**Background**

Contract manufacturers that load machine tools, pack parts and drive screws in short runs need a six-axis collaborative robot arm that works beside their people. They run the cells themselves and pay for every repair and lost shift. The control cabinet already exists.

**Goals**
- Carry 5 kg at full reach, at least 800 mm from the shoulder's pitch axis to the tool face.
- Turn at 150°/s in base and shoulder, and at 180°/s in the other four axes.
- Range each way: base and forearm roll 150°, shoulder and wrist pitch 105°, elbow 120°, tool 320°.
- Return to a taught point within ±0.05 mm.
- Gearing lasts 8,000 hours at full load and reach, at a mean of 60°/s.
- Notice contact with a person and stop within the limits of ISO/TS 15066.
- Hold any pose when power fails, without the gripper letting go.
- A fitter with hand tools replaces any axis's failed drive within two hours, and taught programs still run.

**Constraints**
- 300 arms a year, at a factory cost of €6,000 each without cabinet.
- Mass at most 26 kg.
- Stands upright on existing benches: on a 178 mm circle, four M8 threads 90° apart and two opposite 6 mm dowels midway between them. Base with its sockets, without plugs, within 280 x 220 mm.
- Tools fit ISO 9409-1-31.5-4-M5 and centre on its 40 mm boss.
- The cabinet gives 48 V at 1 kW, 24 V that stays on in a stop, two stop lines and a CAN bus, through one M20 power connector and one eight-pin M12.
- Indoors, with dust and coolant splashes. Nothing outside may catch a sleeve.
- The maker has a machine shop and an assembly hall. Regional suppliers offer pressings, forgings, plastics, extrusions, castings, welding, rubber, electronics, sheet metal and plating; drive parts come from catalogues.

## Design

**What 5 kg at arm's length asks of each axis**

I set 405 mm from shoulder to elbow, 355 to the wrist and 178 to the tool face: 938 mm of reach. J1 to J6 count from the base.

- J2, arm level: the payload gives 5 x 9.81 x 0.938 = 46 N m. The arm's estimated masses (3.9, 3.5, 1.6, 2.3 and 0.5 kg at about 0.2, 0.43, 0.68, 0.80 and 0.92 m) add 56. That is about 100 N m, and 140 while reaching full speed in half a second.
- J3: about 43 N m held, 56 while speeding up.
- J4 and J5: about 10 N m held.
- J1 stands upright, so it sees only the 40 N m of acceleration.

**Decisions**

1. **Links side by side, wrist axes through one point.** The upper arm runs beside the shoulder and the elbow. A forked joint would need a second bearing beyond a drive that is 137 mm long, and its jaws could trap a hand. J4, J5 and J6 meet in one point, which keeps the controller's sums simple.

2. **Strain wave gears.** A planetary gear with 3 arc minutes of play moves the tool by 938 x 0.00087 = 0.8 mm, against the ±0.05 asked. A strain wave gear has practically no play, and it is hollow.

3. **Gear sizes from life.** Life falls with the cube of torque, from 10,000 hours at rated torque and 2,000 rpm.
   - J2, size 25, 85 N m rated: 10,000 x (85/100)³ x 2,000/1,210 = about 10,000 hours. Size 20 would last about 2,500, and size 32 is wider than the shoulder. J1 shares the unit.
   - J3, size 20: 50 N m rated against 43.
   - J4 and J5, size 17: 30 N m rated. Size 14, rated 10 N m, would run at 15 with a gripper that holds the load 100 mm further out.
   - J6, size 14: 10 N m carries 5 kg at 0.2 m off the axis.

4. **One drive layout, four sizes.** Each joint is a complete unit: frameless motor, gear with crossed roller bearing, brake, two encoders and drive board round a hollow tube. A motor beside the joint with a belt would widen each corner and add a wearing part.
   - At 75% efficiency the motors give 1.4 x 121 x 0.75 = 127 N m at J1 and J2, then 57, 38, 38 and 19. J2's 140 N m take its motor 10% past that while the arm speeds up.
   - The brakes hold 1.2 x 121 = 145 N m at J2 and 61 at J3.
   - The crossed roller bearing carries the next link, so the shaft needs only two thin ball bearings.

5. **Contact felt through motor current.** A torque sensor in each joint would be finer, but six of them work against the €6,000. Current shunts are needed anyway. Gear friction blurs the reading, so the contact limits must be proved by test.

6. **Drives in the arm, two leads through the middle.** With drives in the cabinet, fifteen phase cores plus brake and encoder wires would pass J1. With a board in each joint, only a two-core power lead and a 2.5 mm control lead pass.
   - The narrowest lined tube on their way is 12.4 mm; the larger plug, 10.5 x 6, measures 12.1 across its corners.
   - At J1 the leads twist 170° over 0.17 m, 1° a millimetre. Ties and clips keep twist and pull off the plugs.
   - J6 turns 360° each way, so it has a slip ring.

7. **Sand-cast links.** The upper arm milled from solid starts as a block of some 27 kg and ends below 4. Die casting cannot draw a steel core from these curved hollows. A sand core can be broken out, and patterns suit 300 a year and the cost aim. A356 keeps the arm light. Walls are 6 mm in the base, 4.5 in shoulder and upper arm, 4 in elbow and forearm, 3.5 in the wrist.

8. **Corners that open.** A slanted cut takes off a corner of the casting, and a straight driver then reaches along both joint axes. Outside flanges would leave screw heads to catch on. Six PC-ABS covers close the cuts on foam gaskets. The forearm has a corner at one end only, so it slides over a 7075 hub on J4, with six radial screws under a spring ring.

9. **Places that are found again.** Dowels clock each unit in its link and the next link on its output. The encoder reader has its own dowels; the drive board has separate screws, so changing it leaves the zero alone.

10. **A sheet-metal box for the sockets.** A cast box would need another core, and a new pattern whenever a connector changes. A folded plate carries sockets and fuses, and a folded box covers it.

11. **Two stop lines, no software between.** One line feeds the brakes and enables the gate drivers; the other closes a second brake switch and lets the bridges on. Losing either closes the brakes. Gripper and encoders live on the 24 V that stays on.

**Making 300 sets a year**
- Links and base: cored sand castings, seats and bores milled, painted.
- Housings, end caps, carriers and tool flange: turned 6061. Output flanges: turned 7075, for their threads.
- Rotor shafts: 42CrMo4, front end hardened and ground where seals run.
- Centre tubes: turned 304.
- Covers: injection moulded; recesses and bosses draw square to the joint face.
- Box, plate, retainers and brackets: laser cut, folded where needed.
- Spring rings: acetal strip, cut and bent hot. Lip rings: moulded NBR.
- Bought: gears, motors, brakes, encoders, bearings, shaft seals, slip ring, connectors, screws.

**Building from the bench up, and taking it apart again**
1. Build each unit on the bench, set its zero and run it in.
2. Bolt J1 into the base; fit ring, plate and box.
3. Bolt on the shoulder through its open corner, then J2 and the upper arm.
4. Fit J3 and J4 in the elbow, bolt it on, then add hub and forearm.
5. Fit J5 and J6 in the wrist, bolt it on, then add tool board, flange and collar.
6. Draw the leads through the tubes, plug them in, tie and clip them.
7. Close the covers, calibrate, test the brakes.

For a repair, open the corners, free the leads, undo the next link and lift the unit out in one piece. J1's leads are reached only from under the base, so for J1 the arm comes off the bench first.

**Check against the brief**
- Payload and reach: met for reach and torque; 5 kg at 938 mm, with its centre at the tool face. J2 then works above its gear's rated torque, below its 210 N m peak. How hot its motor gets in the closed link must be worked out.
- Speed: met at J3 to J6, not yet shown at J1 and J2. These need 25 x 121 = 3,025 rpm. A motor wound for 3,000 would miss by 1%, at 149°/s, so theirs is wound for 3,050, which draws about 2% more current: 3,050/121 x 6 = 151°/s. A drop of 0.4 V in the cables eats that up, so the winding must suit the voltage at the motor. J3 to J6 need 3,030 rpm of 3,500 or more.
- Ranges: met; 170, 105, 135, 170, 120 and 360° each way. The controller sets the limits; there are no hard stops. With 120° at J2 the elbow would meet the bench, its axis 46 mm up and its radius 55, so J2 turns no further than the 105° asked. There 248 - 405 x 0.26 - 55 leaves 88 mm under the elbow, still short of the 100 mm that a hand needs, so a hand could still be crushed. J3 can also bring forearm and tool down on the bench, so the contact tests must cover both.
- Repeatability: to be tested.
- Gear life: not yet shown; about 10,000 hours at J2, the worst joint, at a steady 100 N m. At 108 only the 8,000 asked are left, so the sum needs weighed parts. Hard starts at 140 N m shorten it, so a duty of many short moves is to be tested.
- Contact limits: missed at full speed, 2.62 x 0.938 = 2.5 m/s at the tool; ISO/TS 15066 allows this arm about 0.6 against a chest. The controller must slow it near people; the rest is to be tested.
- Holding without power: met by calculation for the arm; 145 N m against 100 at J2, 61 against 43 at J3. Missed for the gripper if the mains fail: it keeps its 24 V in a stop, but the arm stores none. A falling part can hurt someone, so the operating instructions allow only a gripper that a spring or a self-locking screw keeps shut without current; that rules out vacuum cups. The buyer has yet to agree; if not, the 24 V needs a battery.
- Two-hour repair, programs kept: to be tested.
- Cost: not costed; quotes must be added up before release. Sand castings, current sensing and the shared unit layout serve it.
- Mass: met; 23 kg of 26, estimated without the hoods.
- Foot and base size: met; holes on the 178 mm circle as asked, and 248 x 198 mm of 280 x 220 over the socket's latch. The hood over the plugs must keep within the 280.
- Tool face: met for threads, pin and boss. The middle hole is 10 mm, so a tool that centres in the standard's 20 mm recess does not fit.
- Supply: connectors met. J2 alone takes 140 x 2.62/0.75 = 490 W; J1 adds 140 and J3 235, which makes 865 of the 1,000 W before motor losses and the wrist's share. The controller must cap the total; all axes together are to be tested.
- Dust and splashes: to be tested.
- Nothing to catch a sleeve: met on the links, whose cables run inside and whose screws are sunk or covered. Missed at the rear box, where the sockets stand out by 29 and 10 mm and four screw heads by 4, and at the tool flange, whose socket stands out by 10. In use the plugs stand out further still, so the rear box needs a hood over plugs and screws, at most 29 + 280 - 248 = 61 mm deep, and the tool flange a rounded one over socket and plug, at a little more weight. Both have to be worked out from the plugs. At the rear, plugs and cables must turn off within those 61 mm, with the sockets' axes only 39 mm above the bench; at the flange, the hood must clear the gripper and leave room for its plug.

Weak spots still open: two tapped holes for the forearm's cover end 0.1 mm short of J5's recess, so the drill's point would break through, out of sight; they must be drilled less deep. In sizes 17 and 14 the rear bearing's retainer lies close to turning parts, and must clamp the outer ring only. How well the link castings feed is unproven until the first pour.

The model that follows still lacks the two hoods. Both must be settled before it is released.

design.py (build123d, millimetres) builds the pieces and their assembly, and ends with product, the parts list, where each made piece names the folder of its shop programs. Its other words: bodies: what moves as one, the first standing still; joins: how the copies of a body hold; joints: a tree, each at 0 in the pose drawn; couples: gears, screws, belts and cables; cables: drawn only; order: each copy with the way it comes from, and how far; show: about six seconds of the product at work; stands: false if it is held, hung or bolted down; mounted: what a wall, door or bench holds; yearly: how many are made in a year; spec: the ratings, loads, sizes and flows of such a product; drives: what moves each axis; tools: tool points with their payload. Part 1 of 4:

FILE: design.py
"""Six-axis collaborative arm, 5 kg payload: cast links with corner covers, and six hollow strain wave joint units."""

import math
from dataclasses import dataclass
from functools import cache

from build123d import *


# ---------------------------------------------------------------- axes
SHOULDER_Z, UPPER_LENGTH, FORE_LENGTH, HAND_LENGTH = 248, 405, 355, 178  # floor to J2, J2 to J3, J3 to J5, J5 to the tool face
UPPER_ANGLE, FORE_ANGLE, HAND_ANGLE = 48.5, 147, 223
TOOL_TURN = 12
RANGE = {1: 170, 2: 105, 3: 135, 4: 170, 5: 120, 6: 360}  # each way from the upright arm; J2's keeps the elbow 88 mm off the bench
SPEED = {1: 150, 2: 150, 3: 180, 4: 180, 5: 180, 6: 180}  # degrees a second
SEAT = {1: 114, 2: 54, 3: 46, 4: 145, 5: 42, 6: 106}  # where each unit's flange sits in its link, along its axis
PAYLOAD = 5

# ---------------------------------------------------------------- fits and fasteners
FIT = 0.04  # comes off each pilot
GEAR_FIT = 0.01  # but off the gear's spigot and the end cap's only this: with the cam pressed on, they leave it 0.01 off the gear's axis, where 0.02 is allowed
PRESS, BEARING_PRESS = 0.02, 0.012  # interference of a dowel, whose second hole is so much larger, and of a bearing's tight ring (m5, N6)
RUBBER_PRESS = 0.3  # oversize of a seal or a grommet, on the diameter
BOND = 0.04  # glue line of a round seat, on the diameter
LEAD = 0.5  # lead-in chamfer
PITCH = {2: 0.4, 2.5: 0.45, 3: 0.5, 4: 0.7, 5: 0.8}
CLEAR = {2: 2.4, 2.5: 2.9, 3: 3.4, 4: 4.5, 5: 5.5, 8: 9}
CLOSE = {2: 2.2, 2.5: 2.7}  # ISO 273, fine
HEAD = {2: (3.8, 1.5), 2.5: (4.5, 2), 3: (5.5, 2.5), 4: (7, 3), 5: (8.5, 4)}  # ISO 4762: head, key
REAM_STOCK, REAM_ROOM = 0.2, 1  # a blind reamed hole is drilled so much smaller and deeper
STUD = {2.5: 6, 3: 6, 4: 8}  # male end of a standoff
CORD, GLAND_W, GLAND_DEEP = 1, 1.5, 0.75  # O-rings: squeezed by a quarter, in a groove that they fill to 70%
CLIP_T, CLIP_GRIP, CLIP_SWEEP, CLIP_FREE = 1.5, 0.4, 359.5, 35  # spring rings: wall; drawn so much into the seat; degrees as fitted, and further when free
DOVETAIL, DOVETAIL_PLAY = (3.5, 6, 4), 0.2  # neck, head and length of the catch between a spring ring's ends

# ---------------------------------------------------------------- joint units
# A unit's z runs along its axis toward the output, from the face on which it sits in its link.
SEAT_WALL = 10  # the link's wall under that face
CAP_PLATE, CAP_SPIGOT, CAP_LIP, WAVE_ROOM = 5, 1.5, 1.5, 1
RETAINER_T, RETAINER_EAR, RETAINER_NIP = 1, 5, 0.1  # the plate that clamps the rear bearing's outer ring, which stands so far proud of its seat
STOP_RING_T, STOP_RING_W, STOP_RING_SWEEP, STOP_GROOVE = 0.6, 1.6, 345, 0.4  # the snap ring behind that bearing's inner ring, and the depth of its groove
SEAL_LIP, SEAL_W, BRIM, BRIM_SPIGOT, SPLINE_SPIGOT = 1.5, 4, 4, 2.5, 3
CUP_WALL, CAM_SUNK, FLAT, AIR_GAP, SLOTS, POLES = 0.6, 5.5, 0.8, 0.6, 18, 20
BRAKE_PLATE, BRAKE_DISC, BRAKE_ARMATURE = 2, 2.5, 2
ENCODER_ROOM, BOARD_T, CARRIER_PLATE, CARRIER_POSTS, TUBE_BEARING_W = 8, 1.6, 5, 8.5, 4
WINDING_ROOM, RING_GAP = 1, 0.7  # round the end windings; before and behind the encoder's rings
SHAFT_TAIL, SHAFT_STEP, RING_HUB = 3.5, 1, 3  # the motor ring's seat: behind the brake, so much thinner than the stub, and on into the brake
TUBE_COLLAR, TUBE_PLAY, TUBE_FLAT = 2, 0.3, 0.3  # the output ring's shoulder, its gap to the tube's bearing, and the flat for the set screw
RING_SCREW, TUBE_SCREW, SET_SCREW_LENGTH = 2, 2.5, 4
PILOT_H, DOWEL_LENGTH, CAP_SCREWS, CAP_SCREW_LENGTH, BOARD_SCREW_LENGTH = 5, 8, 3, 10, 6
CAP_THREAD = 4  # the screws of brake and carrier go so far into the end cap, and stay clear of the housing
PIN, PIN_LENGTH, CAP_PIN_ANGLE, READER_PIN_ANGLE = 2, 6, 90, 135  # the small dowels from housing to end cap, carrier and reader; their walls are thin, so they are bonded
SMALL_SCREW, SMALL_SCREW_LENGTH, READER_SUNK, READER_BUSH = 2, 5, 2.3, (3.5, 1)  # of retainer and reader; depth of the reader's screw heads; diameter and height of its threaded bushes
POST_ANGLE, MOTOR_ANGLE, BRAKE_ANGLE, ENCODER_ANGLE = 45, 225, 255, 105  # first of three posts; the sockets of the unit's own leads
EAR_ANGLE, LEG_ANGLE = 20, 60  # first of the three screws of brake and retainer, and of the carrier
LEAD_ANGLE, LEAD_SLOT = 204, (13, 6)  # the end cap's slot, through which the motor's plug passes (MR30, 11.4 x 5.3)
TUBE_SOCKETS, LINK_SOCKETS = (325, 134), (5, 76)  # the harness's power and control socket on the back of a drive board
CARRIER_CUTTER, SLEEVE_WALL, SQUEEZE = 10, 0.3, 0.35  # squeeze: how far a seal's lip is bent by what it runs on
GROMMET_LIP, GROMMET_HEAD = 0.8, 1.2
SLIP_CASE, SLIP_RIM, SLIP_ROTOR = 18, (11.5, 0.8), (5, 7)  # J6's slip ring: length of its case; diameter and length of its rim, and of its rotor's free end

# ---------------------------------------------------------------- the harness and its grips
POWER, CONTROL = 0, 1  # its two leads
CORE_D, CORE_PITCH, CONTROL_D = 2, 2.1, 2.5  # a power core, from one to the other, and the control lead
OFF_AXIS = (0.9, -1.15)  # each lead's place in the bundle, in which all three touch
WRAP_D, WRAP_LENGTH, GRIP_D = 7, 10, 6.4  # silicone tape is wound tight on the bundle; a tie or a clip squeezes it to the last size
GRIP_POST, BRACKET_T, BRACKET_W = 8, 1.5, 7  # standoffs; the bracket over each drive board, whose bend's radius is its thickness
TONGUE_W, TONGUE_LENGTH, TIE_AT = 9, 10, 6.5
TIE_W, TIE_T, TIE_HEAD = 2.5, 1, (3.5, 4.5)
P_CLIP_W, P_CLIP_T, P_CLIP_ARM, P_CLIP_SCREW = 8, 1.2, 7.5, 3  # arm: from the bundle to the screw
P_CLIPS = {1: (42, 180), 2: (42, 0), 3: (31, 180), 5: (31, 0)}  # radius and angle of the clip in the link on a joint's output

# ---------------------------------------------------------------- lip rings in the gaps between the links
HEEL_W, HEEL_DEPTH, HEEL_LEDGE = 1.3, 3.5, 0.6  # the heel is bonded on a ledge, so far under the face on which the lip runs
LIP_ROOT, LIP_FLARE, LIP_TIP = 1.5, 1.3, 0.6  # the lip begins so far under that face
SEAL_LEAD, BASE_SEAL_LEAD = 0.8, 2  # chamfers that lead a ring into its seat, and leave its lip room to bend


@dataclass(frozen=True)
class Drive:
    """What the joints that share a drive board have in common."""
    name: str
    board_d: float
    board_bore: float
    post_circle: float
    post: float  # thread
    brake_d: float
    plate_d: float  # of encoder reader and carrier
    reader_circle: float  # of the reader's dowels and screws
    lead_r: float  # where the motor, brake and encoder leads run
    lead_d: float  # of one of the motor's three cores
    socket_r: tuple  # power, control


LARGE = Drive("large", 77, 20, 70, 3, 60, 58, 53, 33, 2, (31, 33.5))
SMALL = Drive("small", 57, 14, 50, 2.5, 42, 39, 34, 23, 1.6, (22, 23.5))


@dataclass(frozen=True)
class Unit:
    size: int
    ratio: int
    torque: tuple  # rated, peak
    drive: Drive
    gear_d: float  # silk-hat gear with crossed roller bearing
    gear_length: float
    ring: float  # brim and outer ring
    bolt_circle: float
    bolt: float
    bolts: int
    spline_d: float
    spline_circle: float
    spline_bolts: int
    cup_d: float
    cam: float
    motor_d: float  # frameless motor
    stack: float
    winding: float
    gap_d: float
    rotor_bore: float
    rim: float
    flange: float  # housing
    barrel: float
    cap_screw: float
    journal: float  # shaft, its bearings and its seal
    bearing_d: float
    bearing_w: float
    seal_d: float
    stub: float
    tip: float  # of the shaft, and the seal that runs on it
    tip_seal_d: float
    groove: tuple  # DIN 471: groove diameter, and the clip's thickness, lug height, width and gap
    tube: float
    tube_bearing_d: float
    brake: float
    leg_screw: float  # length
    out_rim: float  # output flange
    out_height: float
    out_boss: float
    link_circle: float  # of the link's dowel and screws
    dowel: float
    link_bolt: float = 0  # the tool flange takes radial screws instead, and has no pilot
    link_bolts: int = 0
    link_screw: float = 0
    link_wall: float = 0
    pilot: float = 0

    def __post_init__(self):
        level = self.__dict__
        level["stack_front"] = -WINDING_ROOM - self.winding
        level["stack_back"] = self.stack_front - self.stack
        level["barrel_end"] = self.stack_back - self.winding - WINDING_ROOM - CAP_SPIGOT
        level["cap_back"] = self.barrel_end - CAP_PLATE
        level["rear_bearing"] = self.cap_back + CAP_LIP
        level["retainer"] = self.rear_bearing + self.bearing_w
        level["retainer_circle"] = self.bearing_d + 4.5
        level["brake_back"] = self.cap_back - self.brake
        level["shaft_back"] = self.brake_back - SHAFT_TAIL
        level["ring_seat"] = self.brake_back + RING_HUB
        level["reader"] = self.brake_back - ENCODER_ROOM
        level["carrier"] = self.reader - BOARD_T
        level["board"] = self.carrier - CARRIER_POSTS
        level["board_back"] = self.board - BOARD_T
        level["bracket"] = self.board_back - GRIP_POST - BRACKET_T
        level["leg_seat"] = self.cap_back + CAP_THREAD - self.leg_screw
        level["wave_seat"] = self.bearing_w + WAVE_ROOM
        level["seal"] = self.wave_seat + SEAL_LIP
        level["nose"] = self.seal + SEAL_W
        level["ring_top"] = self.flange + self.ring
        level["gear_top"] = self.flange + self.gear_length
        level["cam_top"] = self.gear_top - CAM_SUNK
        level["stub_end"] = self.gear_top - 2.1
        level["tip_seal"] = self.stub_end + 0.5
        level["shaft_front"] = self.tip_seal + SEAL_W - 0.9
        level["face"] = self.gear_top + self.out_height
        level["flange_top"] = self.face + PILOT_H
        level["hub"] = self.pilot or self.tube + 10
        level["tube_front"] = self.flange_top - 1
        level["tube_back"] = self.carrier - CARRIER_PLATE
        level["journal_back"] = self.cap_back - 0.5
        level["shaft_bore"] = self.tube + 1
        level["lip_d"] = min(self.seal_d - 1.5, self.bearing_d - 2.5)  # shoulders that touch a bearing's outer ring only
        level["brim_bore"] = self.bolt_circle - 12
        level["spline_bore"] = round(self.cup_d + 4)


U25 = Unit(25, 120, (85, 210), LARGE, gear_d=110, gear_length=34, ring=24, bolt_circle=102, bolt=4, bolts=12, spline_d=85, spline_circle=77, spline_bolts=12, cup_d=61, cam=9,
           motor_d=85, stack=13, winding=5.5, gap_d=63, rotor_bore=51, rim=2.2, flange=7, barrel=95, cap_screw=2.5,
           journal=30, bearing_d=42, bearing_w=7, seal_d=37, stub=28, tip=25, tip_seal_d=32, groove=(26.6, 1.5, 4.7, 3.2, 4.2), tube=20, tube_bearing_d=27, brake=19, leg_screw=30,
           out_rim=5, out_height=10, out_boss=68, link_circle=56, link_bolt=5, link_bolts=8, link_screw=16, link_wall=8, pilot=36, dowel=4)
U20 = Unit(20, 100, (50, 105), LARGE, gear_d=90, gear_length=29, ring=20, bolt_circle=84, bolt=3, bolts=12, spline_d=70, spline_circle=62, spline_bolts=12, cup_d=49, cam=8,
           motor_d=70, stack=10, winding=5, gap_d=51, rotor_bore=40, rim=2, flange=6, barrel=78, cap_screw=2,
           journal=25, bearing_d=37, bearing_w=7, seal_d=32, stub=22, tip=20, tip_seal_d=26, groove=(21, 1.2, 4.2, 2.8, 3.6), tube=17, tube_bearing_d=23, brake=14, leg_screw=25,
           out_rim=4, out_height=8, out_boss=55, link_circle=44, link_bolt=5, link_bolts=8, link_screw=14, link_wall=8, pilot=28, dowel=4)
U17 = Unit(17, 100, (30, 70), SMALL, gear_d=80, gear_length=26, ring=16, bolt_circle=74, bolt=3, bolts=12, spline_d=60, spline_circle=54, spline_bolts=8, cup_d=42, cam=7,
           motor_d=60, stack=10, winding=4.5, gap_d=43, rotor_bore=33, rim=1.8, flange=5, barrel=68, cap_screw=2,
           journal=25, bearing_d=32, bearing_w=4, seal_d=32, stub=22, tip=20, tip_seal_d=26, groove=(21, 1.2, 4.2, 2.8, 3.6), tube=15, tube_bearing_d=21, brake=12, leg_screw=20,
           out_rim=4, out_height=8, out_boss=47, link_circle=37, link_bolt=4, link_bolts=6, link_screw=12, link_wall=5, pilot=24, dowel=3)
U14 = Unit(14, 100, (10, 35), SMALL, gear_d=70, gear_length=23, ring=16, bolt_circle=64, bolt=3, bolts=8, spline_d=50, spline_circle=44, spline_bolts=8, cup_d=34, cam=6,
           motor_d=50, stack=8, winding=4, gap_d=35, rotor_bore=26, rim=1.6, flange=5, barrel=58, cap_screw=2,
           journal=20, bearing_d=27, bearing_w=4, seal_d=26, stub=18, tip=16, tip_seal_d=22, groove=(17, 1.2, 3.9, 2.4, 3.6), tube=12, tube_bearing_d=18, brake=12, leg_screw=20,
           out_rim=6, out_height=10, out_boss=56, link_circle=50, dowel=3)
UNIT = {1: U25, 2: U25, 3: U20, 4: U17, 5: U17, 6: U14}

# ---------------------------------------------------------------- base and rear box
FLARE = [(99, 0), (85, 42), (74.5, 90), (70, 140)]  # radius, height
BASE_TOP, BASE_WALL = FLARE[-1][1], 6
BASE_SPIGOT, BASE_SPIGOT_H, BASE_BORE = 132, 6, 124
FOOT_CIRCLE, FOOT_BOLT, FOOT_H, FOOT_SPOT = 178, 8, 8, 17  # seats an ISO 7089 washer
POCKET_R, POCKET_FLARE, POCKET_DRAFT = 8.5, 17, 1.1
FOOT_DOWEL, FOOT_DOWEL_DEPTH = 6, 8
WINDOW_D, WINDOW_Z, WINDOW_GROMMET = 20, 16, (14, 23, 2)  # the harness's way to the box, and its grommet's bore, outside and lips
BOX_BACK, BOX_WIDTH, BOX_BOTTOM, BOX_TOP, BOX_SUNK, SHEET, BEND_R, BOX_GAP = 120, 92, 2, 100, 12, 2, 2, 1.2
PLATE_X = BOX_BACK - 2 * SHEET
BOX_POSTS, BOX_POST_Y, BOX_POST_SPOT = ((16, 35), (70, 50)), 33, 10  # height and length of its standoffs
BOX_BOSS_D, BOX_BOSS_DEEP = 14, 14  # the cast boss behind each standoff's spot face
BOX_WINDOW = (72, 62, 48)  # width, height, centre height
POWER_SOCKET, POWER_SOCKET_D = (-22, 39), 20  # y, z
BUS_SOCKET, BUS_SOCKET_D, EARTH_STUD = (8, 39), 12, (14, 21)
PANEL_PLAY = 0.5  # of a socket in its laser-cut hole
POWER_BOARD, POWER_BOARD_Z, POWER_HOLES, POWER_POST, CLINCH_D = (56, 34), 67, (48, 21), 6, 4.2
INLETS, INLET_D = ((-24.5, 70.5), (-21.5, 63)), 3  # y, z of the power board's holes for the plus and minus wires
J1_OUTLET, ARM_OUTLET, BUS_INLET, CONTROL_OUTLET = (-11.5, 54.5), (0.5, 54.5), (11.5, 78), (13.5, 56.5)  # and of its sockets
BOX_FOAM, BOX_FOAM_PRESS, SIDE_FOAM_W = 2, 0.5, 10  # the box's seals: thickness, how far their edges are pressed, and width of the side ones

# ---------------------------------------------------------------- links
# A link lies in its own XY plane: X runs along it, Y along the pitch axes. Its skin is lofted over control rows:
# x, y of the inner side, x, y of the outer side, half the thickness, and where between the sides it is thickest.
SHOULDER = ((90, 70, 90, -70, 70, 0.5), (84, 70, 73, -70, 70, 0.5), (76, 70, 40, -72, 71, 0.5), (71, 70.5, 0, -74, 71, 0.5), (69, 71.5, -36, -64, 71, 0.57),
            (68.3, 73, -63, -37, 71, 0.57), (68, 74.5, -71, 0, 70, 0.5), (68, 76, -69, 38, 69, 0.5), (68, 77.3, -68, 64, 68, 0.5), (68, 78, -68, 78, 68, 0.5))
UPPER_ARM = ((68, 79, -68, 79, 68, 0.5), (68, 80, -68, 96, 68, 0.5), (68, 81, -71, 136, 70, 0.5), (69, 82.5, -56, 180, 69, 0.57), (73, 84, -6, 198, 64, 0.55),
             (90, 84, 60, 190, 57, 0.5), (140, 81, 135, 182, 53, 0.5), (205, 80, 205, 180, 52, 0.5), (265, 79, 270, 183, 52, 0.5), (320, 77, 345, 188, 53, 0.5),
             (342, 72, 410, 191, 56, 0.55), (349, 67, 453, 170, 58, 0.57), (350, 64, 463, 120, 56, 0.5), (350, 61.5, 460, 77, 55, 0.5), (350, 60, 460, 60, 55, 0.5))
ELBOW = ((168, 45, 168, -45, 45, 0.5), (150, 45.5, 150, -46, 46, 0.5), (112, 47, 100, -50, 49, 0.5), (74, 50, 46, -55, 53, 0.5), (60, 52.5, 0, -58, 55, 0.5), (56, 54, -30, -51, 55, 0.57),
         (55, 55.5, -51, -30, 55, 0.57), (55, 57, -57, 0, 55, 0.5), (55, 58, -55, 32, 55, 0.5), (55, 58.6, -55, 50, 55, 0.5), (55, 59, -55, 59, 55, 0.5))
FOREARM = ((173, -45, 173, 45, 45, 0.5), (156, -45, 162, 45, 45, 0.5), (117, -41, 143, 45, 45, 0.5), (77, -10, 114, 59, 45, 0.5), (58, 31, 80, 90, 44, 0.5), (51, 47, 42, 118, 44, 0.5),
           (47, 51, -2, 128, 45, 0.55), (45, 50, -37, 116, 46, 0.57), (44, 49, -47, 82, 46, 0.5), (44, 47.7, -44, 58, 44, 0.5), (44, 47, -44, 47, 44, 0.5))
WRIST = ((122, 39.5, 122, -39.5, 39.5, 0.5), (106, 40, 106, -40, 40, 0.5), (80, 41, 74, -42, 41, 0.5), (57, 42, 36, -45, 43, 0.5), (48, 42.5, 0, -48, 44, 0.5), (45, 43, -24, -42, 44, 0.57),
         (44, 43.8, -41, -24, 44, 0.57), (44, 44.6, -46, 0, 44, 0.5), (44, 45.2, -45, 24, 44, 0.5), (44, 45.7, -44, 39, 44, 0.5), (44, 46, -44, 46, 44, 0.5))
COVER_WALL, COVER_SCREW, COVER_SCREW_LENGTH, COVER_SEAT, COVER_RECESS, COVER_BOSS, COVER_DRAFT = 3, 3, 10, 2.8, 6.2, 9.8, 1
COVER_LAND = 0.5  # blunts the rim of the lower arm cover, whose skin meets the joint face at 30 degrees
LUG_D, LUG_DEPTH, PEG_D, PEG_H, LUG_THREAD, LUG_DRILL = 9, 12, 5.4, 1.5, 7.5, 9.5
GASKET_T, GASKET_GAP = 1, 0.7  # a cover's foam gasket, free and as the pegs let the screws squeeze it
SKIRT_GAP = 2  # from the elbow's rim to the forearm's skirt, under the red ring
WRIST_CLOCK = 10  # turns the plugs on J5 to where its cover is highest
SPOT_DEPTH, CAST_FILLET, WALL_ROUND = 2, 2.5, 6  # spot faces under screw heads, and corners inside the castings


@dataclass(frozen=True)
class Mouth:
    """Where a link holds a joint unit, or bolts to its output."""
    joint: int
    holds: bool
    origin: tuple  # the unit's frame in the link
    z_dir: tuple
    x_dir: tuple
    rim: float  # z of the link's end
    outside: float  # diameter there
    bore: float  # round the gear
    gap: float = 0  # to the next link, where the rim carries a lip ring

    @property
    def plane(self):
        return Plane(self.origin, x_dir=self.x_dir, z_dir=self.z_dir)

    @property
    def seal_seat(self):
        return self.bore + 2 * HEEL_LEDGE


@dataclass(frozen=True)
class Cap:
    """A cover with its gasket: all of the skin beyond a plane whose normal lies at this angle to X, with its middle and its screws in that plane."""
    angle: float
    offset: float
    middle: float
    screws: tuple
    land: float = 0  # height of an upright edge round the rim

    @property
    def plane(self):
        normal = Vector(1, 0, 0).rotate(Axis.Z, self.angle)
        return Plane(normal * self.offset, x_dir=normal.rotate(Axis.Z, 90), z_dir=normal)

    @property
    def cover_plane(self):
        return self.plane.offset(GASKET_GAP)


@dataclass(frozen=True)
class Link:
    rows: tuple
    wall: float
    mouths: tuple
    caps: tuple
    overrun: float = 2  # by how much the wall across a mouth is wider than the mouth


def heading(angle):
    return Vector(1, 0, 0).rotate(Axis.Y, -angle)


def pairs(*places):
    return tuple((along, side * across) for along, across in places for side in (1, -1) if across or side > 0)


X, Y, Z = (1, 0, 0), (0, 1, 0), (0, 0, 1)
MINUS_X, MINUS_Y, MINUS_Z = (-1, 0, 0), (0, -1, 0), (0, 0, -1)
BASE_MOUTH = Mouth(1, True, (0, 0, SEAT[1]), Z, MINUS_Y, BASE_TOP + BASE_SPIGOT_H - SEAT[1], BASE_SPIGOT, BASE_BORE)
SHOULDER_LINK = Link(SHOULDER, 4.5, (Mouth(1, False, (SHOULDER_Z - SEAT[1], 0, 0), MINUS_X, Y, SHOULDER_Z - SEAT[1] - SHOULDER[0][0], 140, 124),
                                     Mouth(2, True, (0, SEAT[2], 0), Y, MINUS_X, SHOULDER[-1][1] - SEAT[2], 136, 122, UPPER_ARM[0][1] - SHOULDER[-1][1])),
                     (Cap(235, 8, 16, pairs((90, 27), (-5, 64.5))),), overrun=50)
UPPER_LINK = Link(UPPER_ARM, 4.5, (Mouth(2, False, (0, SEAT[2], 0), Y, X, UPPER_ARM[0][1] - SEAT[2], 136, 122),
                                   Mouth(3, False, (UPPER_LENGTH, SEAT[3], 0), Y, X, UPPER_ARM[-1][1] - SEAT[3], 110, 98)),
                  (Cap(114, 141, -60, pairs((-28, 54), (-121, 27)), COVER_LAND), Cap(57, 345, -260, pairs((-246, 46), (-209, 22), (-318, 0)))))
ELBOW_LINK = Link(ELBOW, 4, (Mouth(4, True, (SEAT[4], 0, 0), X, Z, ELBOW[0][0] - SEAT[4], 90, 82, SKIRT_GAP),
                             Mouth(3, True, (0, SEAT[3], 0), Y, X, ELBOW[-1][1] - SEAT[3], 110, 98, UPPER_ARM[-1][1] - ELBOW[-1][1])),
                  (Cap(243, 5, 15, pairs((88, 0), (25, 49), (-54, 0))),))
FORE_LINK = Link(FOREARM, 4, (Mouth(5, False, (0, SEAT[5], 0), Y, X, FOREARM[-1][1] - SEAT[5], 88, 82),),
                 (Cap(103, 96, -25, pairs((13, 16), (-50, 29))),))
WRIST_LINK = Link(WRIST, 3.5, (Mouth(6, True, (SEAT[6], 0, 0), X, Z, WRIST[0][0] - SEAT[6], 79, 71),
                               Mouth(5, True, (0, SEAT[5], 0), Y, tuple(heading(WRIST_CLOCK)), WRIST[-1][1] - SEAT[5], 88, 82, FOREARM[-1][1] - WRIST[-1][1])),
                  (Cap(241, 6, 8, pairs((50, 25), (-10, 39))),))

# The forearm slides over a hub on J4, and the red ring hides the radial screws; in J4's z
FORE_PLANE = Plane((FORE_LENGTH - SEAT[4], 0, 0), x_dir=Z, z_dir=MINUS_X)
FORE_STEP = FORE_LENGTH - SEAT[4] - FOREARM[0][0]
HUB_D, HUB_BORE, HUB_START, HUB_TOP = 76, 62, ELBOW_LINK.mouths[0].rim + SKIRT_GAP, U17.face + U17.link_wall
HUB_STOP, HUB_SHOULDER = 60, 5  # bore and thickness of the forearm's shoulder on the hub
SKIRT_D, RADIAL_SCREW, RADIAL_LENGTH, RADIAL_HEAD, RADIAL_SUNK = 87, 4, 12, 9, 0.3
FORE_SCREWS = (31, 6, 0)  # z, count, first angle
HUB_DOWEL, HUB_DOWEL_ANGLES = 4, (30, 190)  # they bear J4's peak at 1 kN each, and let the forearm on one way only

# ---------------------------------------------------------------- rings and tool flange, in J6's z where not said otherwise
BASE_RING_H, FORE_RING_W, WRIST_RING_H = 17.5, 13.3, 8.5
WRIST_SPIGOT, WRIST_SPIGOT_H = 75, 4
MARK_W, MARK_H, WRIST_MARK_H, MARK_DEEP, MARK_CUTTER = 8, 5, 3, 0.8, 3  # zero marks in the three red rings
COLLAR_D, COLLAR_START, COLLAR_END, COLLAR_LIP, COLLAR_PLAY = 73, 25.5, 40.5, 1, 0.4
COLLAR_SEAT, COLLAR_W = COLLAR_D - 2 * CLIP_T, COLLAR_END - COLLAR_START - 2 * COLLAR_LIP - COLLAR_PLAY
TOOL_FACE = HAND_LENGTH - SEAT[6]
TOOL_D, TOOL_CENTRE, TOOL_CENTRE_DEPTH = 58, 10, 6
TOOL_FLAT_Z, TOOL_FLAT_W, TOOL_FLAT_DEEP = 50, 16, 2  # the flat on its side, across from the pin hole
# Boss (h8), bolt circle and pin hole (H7) of ISO 9409-1-31.5-4-M5. Tools centre on the boss: the middle hole is not that standard's 20 mm recess.
TOOL_BOSS, TOOL_BOSS_H, TOOL_CIRCLE, TOOL_THREAD, TOOL_THREAD_DEPTH, TOOL_PIN, TOOL_PIN_DEPTH = 40, 4, 31.5, 5, 8, 5, 6
TOOL_FLOOR, TOOL_BORE, TOOL_SCREWS = 14, 44, (U14.gear_top + U14.out_height / 2, 4, 45)
TOOL_SOCKET_Z, TOOL_SOCKET_ANGLE, TOOL_SOCKET_THREAD, TOOL_SOCKET_SPOT = 48, 90, 8, 12
TOOL_BOARD_D, TOOL_BOARD_CIRCLE, TOOL_POST, TOOL_POST_ANGLE, TOOL_INLET = 40, 32, 10, 30, 9  # the last: radius of the slip ring's socket
TOOL_BOARD_Z = U14.face + TOOL_POST


def link_frame(origin, angle):
    return Pos(origin) * Rot(0, -angle, 0)


J2_AT = Vector(0, 0, SHOULDER_Z)
J3_AT = J2_AT + heading(UPPER_ANGLE) * UPPER_LENGTH
J5_AT = J3_AT + heading(FORE_ANGLE) * FORE_LENGTH
FRAME = {"base": Location(), "shoulder": link_frame(J2_AT, -90), "upper arm": link_frame(J2_AT, UPPER_ANGLE), "elbow": link_frame(J3_AT, FORE_ANGLE),
         "forearm": link_frame(J5_AT, FORE_ANGLE + 180), "wrist": link_frame(J5_AT, HAND_ANGLE)}
LINKS = {"shoulder": SHOULDER_LINK, "upper arm": UPPER_LINK, "elbow": ELBOW_LINK, "forearm": FORE_LINK, "wrist": WRIST_LINK}
BODIES = [*FRAME, "tool"]
# Each unit's frame in the product: its fixed side, and its output side as the next link clocks it
FIXED = {1: BASE_MOUTH.plane.location, **{m.joint: FRAME[name] * m.plane.location for name, link in LINKS.items() for m in link.mouths if m.holds}}
OUTPUT = {4: FRAME["forearm"] * FORE_PLANE.location, 6: FIXED[6] * Rot(0, 0, TOOL_TURN - 90),
          **{m.joint: FRAME[name] * m.plane.location for name, link in LINKS.items() for m in link.mouths if not m.holds}}


# ---------------------------------------------------------------- hole patterns and sketches
def polar(radius, angle):
    return radius * math.cos(math.radians(angle)), radius * math.sin(math.radians(angle))


def circle_of(diameter, count, start=0):
    return [polar(diameter / 2, start + 360 * k / count) for k in range(count)]


def hold_holes(u):
    """Two of the gear's holes take the short screws that keep it on the housing."""
    return circle_of(u.bolt_circle, 2, 90)


def mount_holes(u):
    return [p for k, p in enumerate(circle_of(u.bolt_circle, u.bolts, 90)) if k % (u.bolts // 2)]


def spline_holes(u):
    return circle_of(u.spline_circle, u.spline_bolts, 180 / u.spline_bolts)


def link_holes(u):
    return circle_of(u.link_circle, u.link_bolts, 180 / u.link_bolts)


def dowel_hole(u):
    return u.link_circle / 2, 0


def seat_dowel(u):
    """Clocks a unit in the link that holds it; it is as thick as the screws beside it."""
    return polar(u.bolt_circle / 2, 180 / u.bolts)


def hub_dowels():
    return [polar((HUB_D + HUB_STOP) / 4, angle) for angle in HUB_DOWEL_ANGLES]


def cap_holes(u):
    return circle_of((u.barrel + u.motor_d) / 2, CAP_SCREWS)


def post_holes(drive):
    return circle_of(drive.post_circle, 3, POST_ANGLE)


def cap_pin(u):
    return polar((u.barrel + u.motor_d) / 4, CAP_PIN_ANGLE)


def retainer_holes(u):
    return circle_of(u.retainer_circle, 3, EAR_ANGLE)


def ear_holes(drive):
    return circle_of(drive.post_circle, 3, EAR_ANGLE)


def leg_holes(drive):
    return circle_of(drive.post_circle, 3, LEG_ANGLE)


def leg_pins(drive):
    return post_holes(drive)[:2]


def reader_holes(drive):
    return circle_of(drive.reader_circle, 3, POST_ANGLE)


def reader_pins(drive):
    return circle_of(drive.reader_circle, 2, READER_PIN_ANGLE)


def clip_seat(j):
    """The foot of a cable clip's post, in the frame of a joint's output; its x is the harness's way."""
    radius, angle = P_CLIPS[j]
    return Rot(0, 0, angle) * Pos(radius, P_CLIP_ARM, UNIT[j].face + UNIT[j].link_wall)


def clip_hole(j):
    return clip_seat(j).position.X, clip_seat(j).position.Y


def tool_post_holes():
    return circle_of(TOOL_BOARD_CIRCLE, 3, TOOL_POST_ANGLE)


def radial_planes(diameter, screws):
    """A plane for each radial screw, looking outward."""
    z, count, start = screws
    return [Plane((x, y, z), z_dir=(x, y, 0)) for x, y in circle_of(diameter, count, start)]


def corners(outline):
    """Radius and z of an outline of (diameter, z) or (diameter, z, chamfer) corners."""
    points = [Vector(d / 2, z) for d, z, *_ in outline]
    out = []
    for k, (here, corner) in enumerate(zip(points, outline)):
        around = (points[k - 1], points[(k + 1) % len(points)])
        out += [here + (p - here).normalized() * corner[2] for p in around] if len(corner) > 2 else [here]
    return [(p.X, p.Y) for p in out]


def profile(outline, plane=Plane.XY):
    """The half section of a round piece whose axis is the plane's z."""
    with BuildSketch(Plane(plane.origin, x_dir=plane.x_dir, z_dir=-plane.y_dir)) as half:
        Polygon(*corners(outline), align=None)
    return half.sketch


def band(bore, outside, low, high, edge=0):
    """The outline of a plain ring."""
    broken = (edge,) if edge else ()
    return [(bore, low, *broken), (outside, low, *broken), (outside, high, *broken), (bore, high, *broken)]


def discs(places, diameter, z, plane=Plane.XY):
    with BuildSketch(plane.offset(z)) as pattern:
        with Locations(*places):
            Circle(diameter / 2)
    return pattern.sketch


def flatted(diameter, z):
    """The section of a shaft's stub with its driving flat."""
    with BuildSketch(Plane.XY.offset(z)) as section:
        Circle(diameter / 2)
        with Locations((diameter - FLAT, 0)):
            Rectangle(diameter, diameter, mode=Mode.SUBTRACT)
    return section.sketch


def tap_drill(thread):
    return thread - PITCH[thread]


def blind(thread, engaged):
    """Diameter and depth of the thread for a screw that goes so far in, and of its drilled hole."""
    return [(diameter, round(engaged + pitches * PITCH[thread], 1)) for diameter, pitches in ((thread, 1.6), (tap_drill(thread), 3.2))]


DOWEL_DEPTH, PIN_DEPTH = DOWEL_LENGTH / 2 + 0.5, PIN_LENGTH / 2 + 0.5


def reamed(diameter, press, depth=DOWEL_DEPTH):
    """Diameter and depth of a dowel's blind hole, tight (-1) or sliding (1), and of its drilled hole."""
    return (diameter + press * PRESS, depth), (diameter - REAM_STOCK, depth + REAM_ROOM)


CENTRE = [(0, 0)]
UP = (Align.CENTER, Align.CENTER, Align.MIN)


# ================================================================ base and rear box
@cache
def flare_curve():
    return Edge.make_spline([Vector(*p) for p in FLARE])


def flare_radius(z):
    return flare_curve().find_intersection_points(Axis((0, z, 0), X))[0].X if 0 < z < BASE_TOP else FLARE[0 if z <= 0 else -1][0]


def foot_holes():
    return circle_of(FOOT_CIRCLE, 4, 45)


def foot_dowels():
    return circle_of(FOOT_CIRCLE, 2, 90)


def box_posts():
    """y, z and the x of the spot face for each standoff of the box."""
    return [(side * BOX_POST_Y, z, PLATE_X - length) for z, length in BOX_POSTS for side in (1, -1)]


def base_skin():
    """The flare with its four bolt pockets."""
    with BuildPart() as skin:
        with BuildSketch(Plane.XZ):
            with BuildLine():
                Spline(*FLARE)
                Polyline(FLARE[-1], (0, BASE_TOP), (0, 0), FLARE[0])
            make_face()
        revolve(axis=Axis.Z)
        with BuildSketch(Plane.XY.offset(FOOT_H + SPOT_DEPTH)):
            with PolarLocations(FOOT_CIRCLE / 2, 4, 45):
                x, y = polar(POCKET_R, 90 + POCKET_FLARE)
                dx, dy = polar(3 * POCKET_R, POCKET_FLARE)
                add(Face(Wire([Edge.make_three_point_arc((x, y), (-POCKET_R, 0), (x, -y)),
                               *Wire.make_polygon([(x, -y), (x + dx, -y - dy), (x + dx, y + dy), (x, y)], close=False).edges()])))
        extrude(amount=BASE_TOP / 2, dir=Z, taper=-POCKET_DRAFT, mode=Mode.SUBTRACT)
    return skin.part


def base_room():
    """The cored hollow, which leaves columns round the bolts and dowels, and bosses for the box"""
    top = SEAT[1] - SEAT_WALL
    with BuildPart() as room:
        with BuildSketch(Plane.XZ):
            inside = [(flare_radius(z) - BASE_WALL, z) for z in (0, top / 3, 2 * top / 3, top)]
            with BuildLine():
                Spline(*inside)
                Polyline(inside[-1], (0, top), (0, 0), inside[0])
            make_face()
        revolve(axis=Axis.Z)
        fillet(room.faces().sort_by(Axis.Z)[-1].edges(), CAST_FILLET)
        extrude(discs(foot_holes(), 2 * (POCKET_R + BASE_WALL + 1), 0), top, mode=Mode.SUBTRACT)
        extrude(discs(foot_dowels(), 3 * FOOT_DOWEL, 0), top, mode=Mode.SUBTRACT)
        for y, z, x in box_posts():
            extrude(discs([(y, z)], BOX_BOSS_D, x - BOX_BOSS_DEEP, Plane.YZ), 40, mode=Mode.SUBTRACT)
    return room.part


def make_base():
    with BuildPart() as base:
        add(base_skin())
        add(base_room(), mode=Mode.SUBTRACT)
        revolve(profile([(0, BASE_TOP), (BASE_SPIGOT, BASE_TOP), (BASE_SPIGOT, BASE_TOP + BASE_SPIGOT_H, LEAD), (0, BASE_TOP + BASE_SPIGOT_H)]), Axis.Z)
        add(mouth_cut(BASE_MOUTH), mode=Mode.SUBTRACT)
        extrude(discs(foot_holes(), FOOT_SPOT, FOOT_H), 2 * SPOT_DEPTH, mode=Mode.SUBTRACT)
        extrude(discs(foot_holes(), CLEAR[FOOT_BOLT], 0), FOOT_H, mode=Mode.SUBTRACT)
        extrude(discs(foot_dowels(), FOOT_DOWEL, 0), FOOT_DOWEL_DEPTH, mode=Mode.SUBTRACT)
        extrude(discs(foot_dowels(), FOOT_DOWEL - REAM_STOCK, 0), FOOT_DOWEL_DEPTH + REAM_ROOM, mode=Mode.SUBTRACT)
        extrude(discs([(0, WINDOW_Z)], WINDOW_D, FLARE[-1][0], Plane.YZ), 40, mode=Mode.SUBTRACT)
        for y, z, x in box_posts():
            extrude(discs([(y, z)], BOX_POST_SPOT, x, Plane.YZ), 30, mode=Mode.SUBTRACT)
            for diameter, depth in blind(4, STUD[4]):
                extrude(discs([(y, z)], diameter, x, Plane.YZ), -depth, mode=Mode.SUBTRACT)
    return base.part


def on_flare(y, gap, low, high):
    """x, z of three points on an arc that follows the flare, at this y and with this gap."""
    return [(math.sqrt((flare_radius(z) + gap) ** 2 - y**2), z) for z in (low, (low + high) / 2, high)]


def box_edge():
    return on_flare(BOX_WIDTH / 2 - SHEET, BOX_GAP + 0.3, BOX_BOTTOM, BOX_TOP)


def channel(plane, back, centre, width):
    """The section of a sheet bent to a U that opens toward -x."""
    with BuildSketch(plane) as section:
        with Locations((0, centre)):
            RectangleRounded(2 * back, width, BEND_R + SHEET)
            RectangleRounded(2 * (back - SHEET), width - 2 * SHEET, BEND_R, mode=Mode.SUBTRACT)
            Rectangle(2 * back, 2 * width, align=(Align.MAX, Align.CENTER), mode=Mode.SUBTRACT)
    return section.sketch


def make_rear_box():
    low, middle, high = box_edge()
    with BuildPart() as box:
        extrude(channel(Plane.XY.offset(BOX_BOTTOM), BOX_BACK, 0, BOX_WIDTH), BOX_TOP - BOX_BOTTOM)
        with BuildSketch(Plane.XZ):
            with BuildLine():
                ThreePointArc(low, middle, high)
                Polyline(high, (-1, BOX_TOP), (-1, BOX_BOTTOM), low)
            make_face()
        extrude(amount=BOX_WIDTH, both=True, mode=Mode.SUBTRACT)
        with BuildSketch(Plane.YZ.offset(BOX_BACK)):
            add(box_window())
        extrude(amount=-SHEET, mode=Mode.SUBTRACT)
        extrude(discs([(y, z) for y, z, _ in box_posts()], CLEAR[4], BOX_BACK, Plane.YZ), -SHEET, mode=Mode.SUBTRACT)
    return box.part


def box_window():
    """The opening through which the connector plate shows; it leaves the corners for the screws"""
    width, height, z = BOX_WINDOW
    with BuildSketch() as window:
        with Locations((0, z + 2)):
            Rectangle(width - 18, height + 4)
        with Locations((0, POWER_SOCKET[1])):
            Rectangle(width + 4, height / 2)
        fillet(window.vertices(), 2)
    return window.sketch


PLATE_WIDTH, PLATE_TOP = BOX_WIDTH - 2 * (SHEET + BEND_R), BOX_TOP - BOX_SUNK


def power_holes():
    return [(a * POWER_HOLES[0] / 2, POWER_BOARD_Z + b * POWER_HOLES[1] / 2) for a in (1, -1) for b in (1, -1)]


def plate_holes():
    """Diameter and places (y, z) of the connector plate's holes."""
    return [(CLEAR[4], [*((y, z) for y, z, _ in box_posts()), EARTH_STUD]), (CLINCH_D, power_holes()), (POWER_SOCKET_D + PANEL_PLAY, [POWER_SOCKET]), (BUS_SOCKET_D + PANEL_PLAY, [BUS_SOCKET])]


def plate_arcs():
    """The radii in which the box's floor and its sunk top follow the flare."""
    return [flare_radius(z) + BOX_GAP for z in (BOX_BOTTOM, PLATE_TOP - SHEET)]


def make_connector_plate():
    middle = (BOX_BOTTOM + PLATE_TOP) / 2
    with BuildPart() as plate:
        extrude(channel(Plane.XZ, PLATE_X + SHEET, middle, PLATE_TOP - BOX_BOTTOM), PLATE_WIDTH / 2, both=True)
        for radius, z in zip(plate_arcs(), (0, middle)):
            extrude(discs(CENTRE, 2 * radius, z), middle, mode=Mode.SUBTRACT)
        for diameter, places in plate_holes():
            extrude(discs(places, diameter, PLATE_X, Plane.YZ), SHEET, mode=Mode.SUBTRACT)
    return plate.part


def make_box_top_seal():
    """Lies on the sunk top, and shuts its gaps to the box and to the flare"""
    with BuildPart() as seal:
        with BuildSketch():
            RectangleRounded(2 * (PLATE_FACE + BOX_FOAM_PRESS), BOX_WIDTH - 2 * (SHEET - BOX_FOAM_PRESS), BEND_R + BOX_FOAM_PRESS)
            Circle(flare_radius(PLATE_TOP + BOX_FOAM / 2) - BOX_FOAM_PRESS, mode=Mode.SUBTRACT)
            split(bisect_by=Plane.YZ)
        extrude(amount=BOX_FOAM)
    return seal.part


def make_box_side_seal():
    """Sticks inside a side of the box, with its edge on the flare; its y is the height"""
    edge = on_flare(BOX_WIDTH / 2 - SHEET - BOX_FOAM / 2, -BOX_FOAM_PRESS, BOX_BOTTOM, PLATE_TOP)
    back = [(x + SIDE_FOAM_W, z) for x, z in edge]
    with BuildPart() as seal:
        with BuildSketch():
            with BuildLine():
                ThreePointArc(*edge)
                ThreePointArc(*back)
                Line(edge[0], back[0])
                Line(edge[-1], back[-1])
            make_face()
        extrude(amount=BOX_FOAM)
    return seal.part


# ================================================================ links and covers
def blend(rows, count):
    """Rows at even steps along the cubic B-spline that has the given ones as its control rows."""
    spans = len(rows) - 3
    knots = [0] * 3 + list(range(spans + 1)) + [spans] * 3
    out = []
    for i in range(count):
        t = spans * i / (count - 1)
        k = min(int(t), spans - 1)
        near = list(rows[k:k + 4])
        for r in (1, 2, 3):
            for j in range(3, r - 1, -1):
                share = (t - knots[k + j]) / (knots[k + j + 4 - r] - knots[k + j])
                near[j] = [p + share * (q - p) for p, q in zip(near[j - 1], near[j])]
        out.append(near[3])
    return out


def stations(rows, wall=0):
    """Inner point, outer point, half thickness and thickest place of each section, set in by the wall."""
    rows = blend(rows, 3 * (len(rows) - 3) + 1)
    out = []
    for k, row in enumerate(rows):
        before, after = rows[max(k - 1, 0)], rows[min(k + 1, len(rows) - 1)]
        inner, outer = Vector(*row[:2]), Vector(*row[2:4])
        across = (outer - inner).normalized()
        slant = [max(across.cross((Vector(*after[i:i + 2]) - Vector(*before[i:i + 2])).normalized()).length, 0.6) for i in (0, 2)]
        out.append((inner + across * wall / slant[0], outer - across * wall / slant[1], row[4] - wall, row[5]))
    return out


def arch(inner, outer, half, thickest):
    """The upper half of a section: an ellipse that leans toward its thickest place."""
    centre, reach, lean, step = (inner + outer) / 2, (inner - outer) / 2, 1 - 2 * thickest, math.pi / 8
    points = [centre + reach * (math.cos(k * step) + lean * math.sin(k * step) ** 2) + Vector(0, 0, half * math.sin(k * step)) for k in range(9)]
    return Edge.make_spline(points, [(0, 0, half * step), (0, 0, -half * step)], parameters=list(range(9)), scale=False)


def lofted(sections):
    """The solid through these sections, symmetric about XY."""
    arches = [arch(*s) for s in sections]
    top = Shell.make_loft([Wire([a]) for a in arches]).face()
    ends = [Face(Wire([a, a.mirror(Plane.XY)])) for a in (arches[0], arches[-1])]
    return Solid(Shell([top, top.mirror(Plane.XY), *ends]))


@cache
def skin(rows, wall=0):
    return lofted(stations(rows, wall))


def mouth_outline(m):
    """What is bored and faced in a mouth, as an outline in the unit's frame."""
    u = UNIT[m.joint]
    if m.holds:
        ledge = m.rim + m.gap - HEEL_DEPTH
        rim = [(m.bore, ledge), (m.seal_seat, ledge), (m.seal_seat, m.rim - SEAL_LEAD), (m.seal_seat + 4 * SEAL_LEAD, m.rim + SEAL_LEAD)] if m.gap else [(m.bore, m.rim + 10)]
        return [(0, -SEAT_WALL - 6), (u.barrel, -SEAT_WALL - 6), (u.barrel, -LEAD), (u.barrel + 2 * LEAD, 0), (m.bore, 0), *rim, (0, m.rim + 10)]
    back = u.face + u.link_wall + 2 * SPOT_DEPTH
    return [(0, m.rim - 0.5), (m.bore, m.rim - 0.5), (m.bore, u.face), (u.pilot + 2 * LEAD, u.face), (u.pilot, u.face + LEAD), (u.pilot, back), (0, back)]


def spot_d(thread):
    return HEAD[thread][0] + 2.5


def mouth_cut(m):
    """All that is machined in a mouth: bores, seat and screw circle"""
    u, plane = UNIT[m.joint], m.plane
    with BuildPart() as cut:
        revolve(profile(mouth_outline(m), plane), Axis(plane.origin, plane.z_dir))
        if m.holds:
            extrude(discs(mount_holes(u), u.bolt, 0, plane), -SEAT_WALL - 0.5)
            for diameter, depth in reamed(u.bolt, 1):
                extrude(discs([seat_dowel(u)], diameter, 0, plane), -depth)
        else:
            extrude(discs(link_holes(u), CLEAR[u.link_bolt], u.face, plane), u.link_wall)
            extrude(discs(link_holes(u), spot_d(u.link_bolt), u.face + u.link_wall, plane), 2 * SPOT_DEPTH)
            extrude(discs([dowel_hole(u)], u.dowel + PRESS, u.face, plane), u.link_wall + 2 * SPOT_DEPTH)
            extrude(discs([clip_hole(m.joint)], P_CLIP_SCREW, u.face, plane), u.link_wall)
            extrude(discs([clip_hole(m.joint)], spot_d(P_CLIP_SCREW), u.face + u.link_wall, plane), 2 * SPOT_DEPTH)
    return cut.part


def lugs(cap, width, plane):
    """A lug round each cover screw, with a web out to the wall."""
    with BuildSketch(plane) as pattern:
        for place in map(Vector, cap.screws):
            out = (place - Vector(cap.middle, 0)).normalized() * width
            SlotCenterPoint(place + out, place, width)
    return pattern.sketch


def cross_wall(diameter, start, end, plane):
    """The metal across a mouth, with rounded edges."""
    with BuildPart() as wall:
        extrude(discs(CENTRE, diameter, start, plane), end - start)
        fillet(wall.edges().filter_by(GeomType.CIRCLE), WALL_ROUND)
    return wall.part


def link_room(link):
    """The cored hollow of a link: it ends at a wall in each mouth, and leaves lugs for the cover screws"""
    with BuildPart() as room:
        add(skin(link.rows, link.wall))
        for m in link.mouths:
            u = UNIT[m.joint]
            start, end = (-SEAT_WALL, m.rim + 20) if m.holds else (m.rim - 20, u.face + u.link_wall + SPOT_DEPTH)
            add(cross_wall(m.outside + link.overrun, start, end, m.plane), mode=Mode.SUBTRACT)
        if link is FORE_LINK:
            add(cross_wall(100, HUB_START, HUB_TOP + 4, FORE_PLANE), mode=Mode.SUBTRACT)
        fillet(room.edges().filter_by(GeomType.CIRCLE, reverse=True).filter_by(lambda edge: edge.bounding_box().size.Z > 1), CAST_FILLET)
        for cap in link.caps:
            extrude(lugs(cap, LUG_D, cap.plane.offset(-LUG_DEPTH)), LUG_DEPTH + 8, mode=Mode.SUBTRACT)
    return room.part


def beyond(cap, plane):
    with BuildPart() as block:
        with BuildSketch(plane):
            with Locations((cap.middle, 0)):
                Rectangle(300, 200)
        extrude(amount=100)
    return block.part


def cast_link(link):
    """A hollow link with its mouths and the joints for its covers."""
    with BuildPart() as shell:
        add(skin(link.rows))
        add(link_room(link), mode=Mode.SUBTRACT)
        for cap in link.caps:
            add(beyond(cap, cap.plane), mode=Mode.SUBTRACT)
            extrude(discs(cap.screws, PEG_D + 0.4, 0, cap.plane), GASKET_GAP - PEG_H, mode=Mode.SUBTRACT)
            extrude(discs(cap.screws, COVER_SCREW, 0, cap.plane), -LUG_THREAD, mode=Mode.SUBTRACT)
            extrude(discs(cap.screws, tap_drill(COVER_SCREW), 0, cap.plane), -LUG_DRILL, mode=Mode.SUBTRACT)
        for m in link.mouths:
            add(mouth_cut(m), mode=Mode.SUBTRACT)
    return shell.part


def make_shoulder():
    return cast_link(SHOULDER_LINK)


def make_upper_arm():
    return cast_link(UPPER_LINK)


def make_elbow():
    return cast_link(ELBOW_LINK)


def skirt_outline():
    return [(HUB_D, HUB_START, LEAD), (SKIRT_D, HUB_START), (SKIRT_D, FORE_STEP), (HUB_D, FORE_STEP)]


def radial_holes(outside, bore, screws, frame=Location()):
    """Countersunk holes through a skirt."""
    clear, through = CLEAR[RADIAL_SCREW], (outside - bore) / 2 + 1
    sunk = (RADIAL_HEAD - clear) / 2 + RADIAL_SUNK
    with BuildPart() as holes:
        for plane in (Plane(frame * p.location) for p in radial_planes(outside, screws)):
            revolve(profile([(0, 0), (clear + 2 * sunk, 0), (clear, -sunk), (clear, -through), (0, -through)], plane), Axis(plane.origin, plane.z_dir))
    return holes.part

def make_forearm():
    axis = Axis(FORE_PLANE.origin, FORE_PLANE.z_dir)
    with BuildPart() as forearm:
        add(cast_link(FORE_LINK))
        revolve(profile(skirt_outline(), FORE_PLANE), axis)
        extrude(discs(CENTRE, HUB_D, HUB_TOP, FORE_PLANE), FORE_STEP - HUB_TOP - 1, mode=Mode.SUBTRACT)
        extrude(discs(CENTRE, HUB_STOP, HUB_TOP, FORE_PLANE), HUB_SHOULDER, mode=Mode.SUBTRACT)
        extrude(discs(hub_dowels(), HUB_DOWEL + PRESS, HUB_TOP, FORE_PLANE), HUB_SHOULDER, mode=Mode.SUBTRACT)
        add(radial_holes(SKIRT_D, HUB_D, FORE_SCREWS, FORE_PLANE.location), mode=Mode.SUBTRACT)
    return forearm.part


def make_wrist():
    m = WRIST_LINK.mouths[0]
    with BuildPart() as wrist:
        add(cast_link(WRIST_LINK))
        spigot = [(m.bore, m.rim), (WRIST_SPIGOT, m.rim), (WRIST_SPIGOT, m.rim + WRIST_SPIGOT_H, LEAD), (m.bore, m.rim + WRIST_SPIGOT_H)]  # for the red ring
        revolve(profile(spigot, m.plane), Axis.X)
    return wrist.part


def cover_dome(link, cap):
    """A corner of the skin, standing on its joint face, with a recess for each screw."""
    with BuildPart() as dome:
        add(cap.cover_plane.to_local_coords(skin(link.rows)))
        add(beyond(cap, Plane.XY.offset(cap.land)), mode=Mode.INTERSECT)
        if cap.land:
            extrude(dome.faces().filter_by(Plane.XY), cap.land, dir=MINUS_Z)
        extrude(discs(cap.screws, COVER_RECESS, COVER_SEAT), 60, taper=-COVER_DRAFT, mode=Mode.SUBTRACT)
    return dome.part


def cover_room(link, cap):
    """The hollow under it, which leaves a boss round each recess"""
    with BuildPart() as room:
        add(cap.cover_plane.to_local_coords(skin(link.rows, COVER_WALL)))
        add(beyond(cap, Plane.XY.offset(-1)), mode=Mode.INTERSECT)
        extrude(lugs(cap, COVER_BOSS, Plane.XY.offset(-2)), 60, taper=-COVER_DRAFT, mode=Mode.SUBTRACT)
    return room.part


@cache
def make_cover(link, number):
    """A peg round each screw locates it on the casting, and takes the screw's pull."""
    cap = link.caps[number]
    with BuildPart() as cover:
        add(cover_dome(link, cap))
        add(cover_room(link, cap), mode=Mode.SUBTRACT)
        extrude(discs(cap.screws, PEG_D, 0), -PEG_H)
        extrude(discs(cap.screws, CLEAR[COVER_SCREW], COVER_SEAT), -COVER_SEAT - PEG_H, mode=Mode.SUBTRACT)
    return cover.part


def make_gasket(link, number):
    """Has the shape of the cover's joint face, on which it sticks. Drawn at its free thickness"""
    with BuildPart() as gasket:
        extrude(make_cover(link, number).faces().filter_by(Plane.XY).filter_by_position(Axis.Z, -0.1, 0.1), GASKET_T, dir=MINUS_Z)
    return gasket.part


# ================================================================ rings, hub and tool flange
BASE_SEAL_SEAT, BASE_GAP = BASE_SPIGOT + 2 * HEEL_LEDGE, SHOULDER_Z - SHOULDER[0][0] - BASE_TOP - BASE_RING_H


def base_ring_outline():
    bore, outside, ledge = BASE_SPIGOT + 2 * BOND, 2 * FLARE[-1][0], BASE_RING_H + BASE_GAP - HEEL_DEPTH
    return [(bore, 0, 0.3), (outside, 0, 0.3), (outside, BASE_RING_H, 0.3), (BASE_SEAL_SEAT, BASE_RING_H, BASE_SEAL_LEAD), (BASE_SEAL_SEAT, ledge), (bore, ledge)]


BASE_MARK_Y, WRIST_MARK_Y = MARK_DEEP - FLARE[-1][0] - MARK_CUTTER / 2, (WRIST_LINK.mouths[0].outside + MARK_CUTTER) / 2 - MARK_DEEP


def milled_mark(y, z):
    with BuildSketch(Plane.XY.offset(z)) as mark:
        with Locations((0, y)):
            SlotOverall(MARK_W, MARK_CUTTER)
    return mark.sketch


def make_base_ring():
    with BuildPart() as ring:
        revolve(profile(base_ring_outline()), Axis.Z)
        extrude(milled_mark(BASE_MARK_Y, BASE_RING_H), -MARK_H, mode=Mode.SUBTRACT)
    return ring.part


def dovetail(plane, play=0):
    """It stands on the plane's y axis, and widens along x."""
    neck, head, length = DOVETAIL
    with BuildSketch(plane) as catch:
        Polygon((0, -neck / 2 - play), (length + play, -head / 2 - play), (length + play, head / 2 + play), (0, neck / 2 + play), align=None)
    return catch.sketch


def on_ring(radius, angle, z):
    """A plane that touches a ring, with its x round it."""
    return Plane((*polar(radius, angle), z), x_dir=(*polar(1, angle - 90), 0), z_dir=(*polar(1, angle), 0))


def clip_ring(seat, width):
    """A strip bent round to a slit ring. It springs on over the radial screws, at 1.1% strain, and a dovetail locks its ends."""
    bore = seat - CLIP_GRIP
    with BuildPart() as ring:
        revolve(profile(band(bore, bore + 2 * CLIP_T, 0, width)), Axis.Z, CLIP_SWEEP)
        extrude(dovetail(on_ring(bore / 2, CLIP_SWEEP, width / 2), DOVETAIL_PLAY), 2 * CLIP_T, both=True, mode=Mode.SUBTRACT)
        extrude(dovetail(on_ring(bore / 2, 0, width / 2)), CLIP_T)
    return ring.part
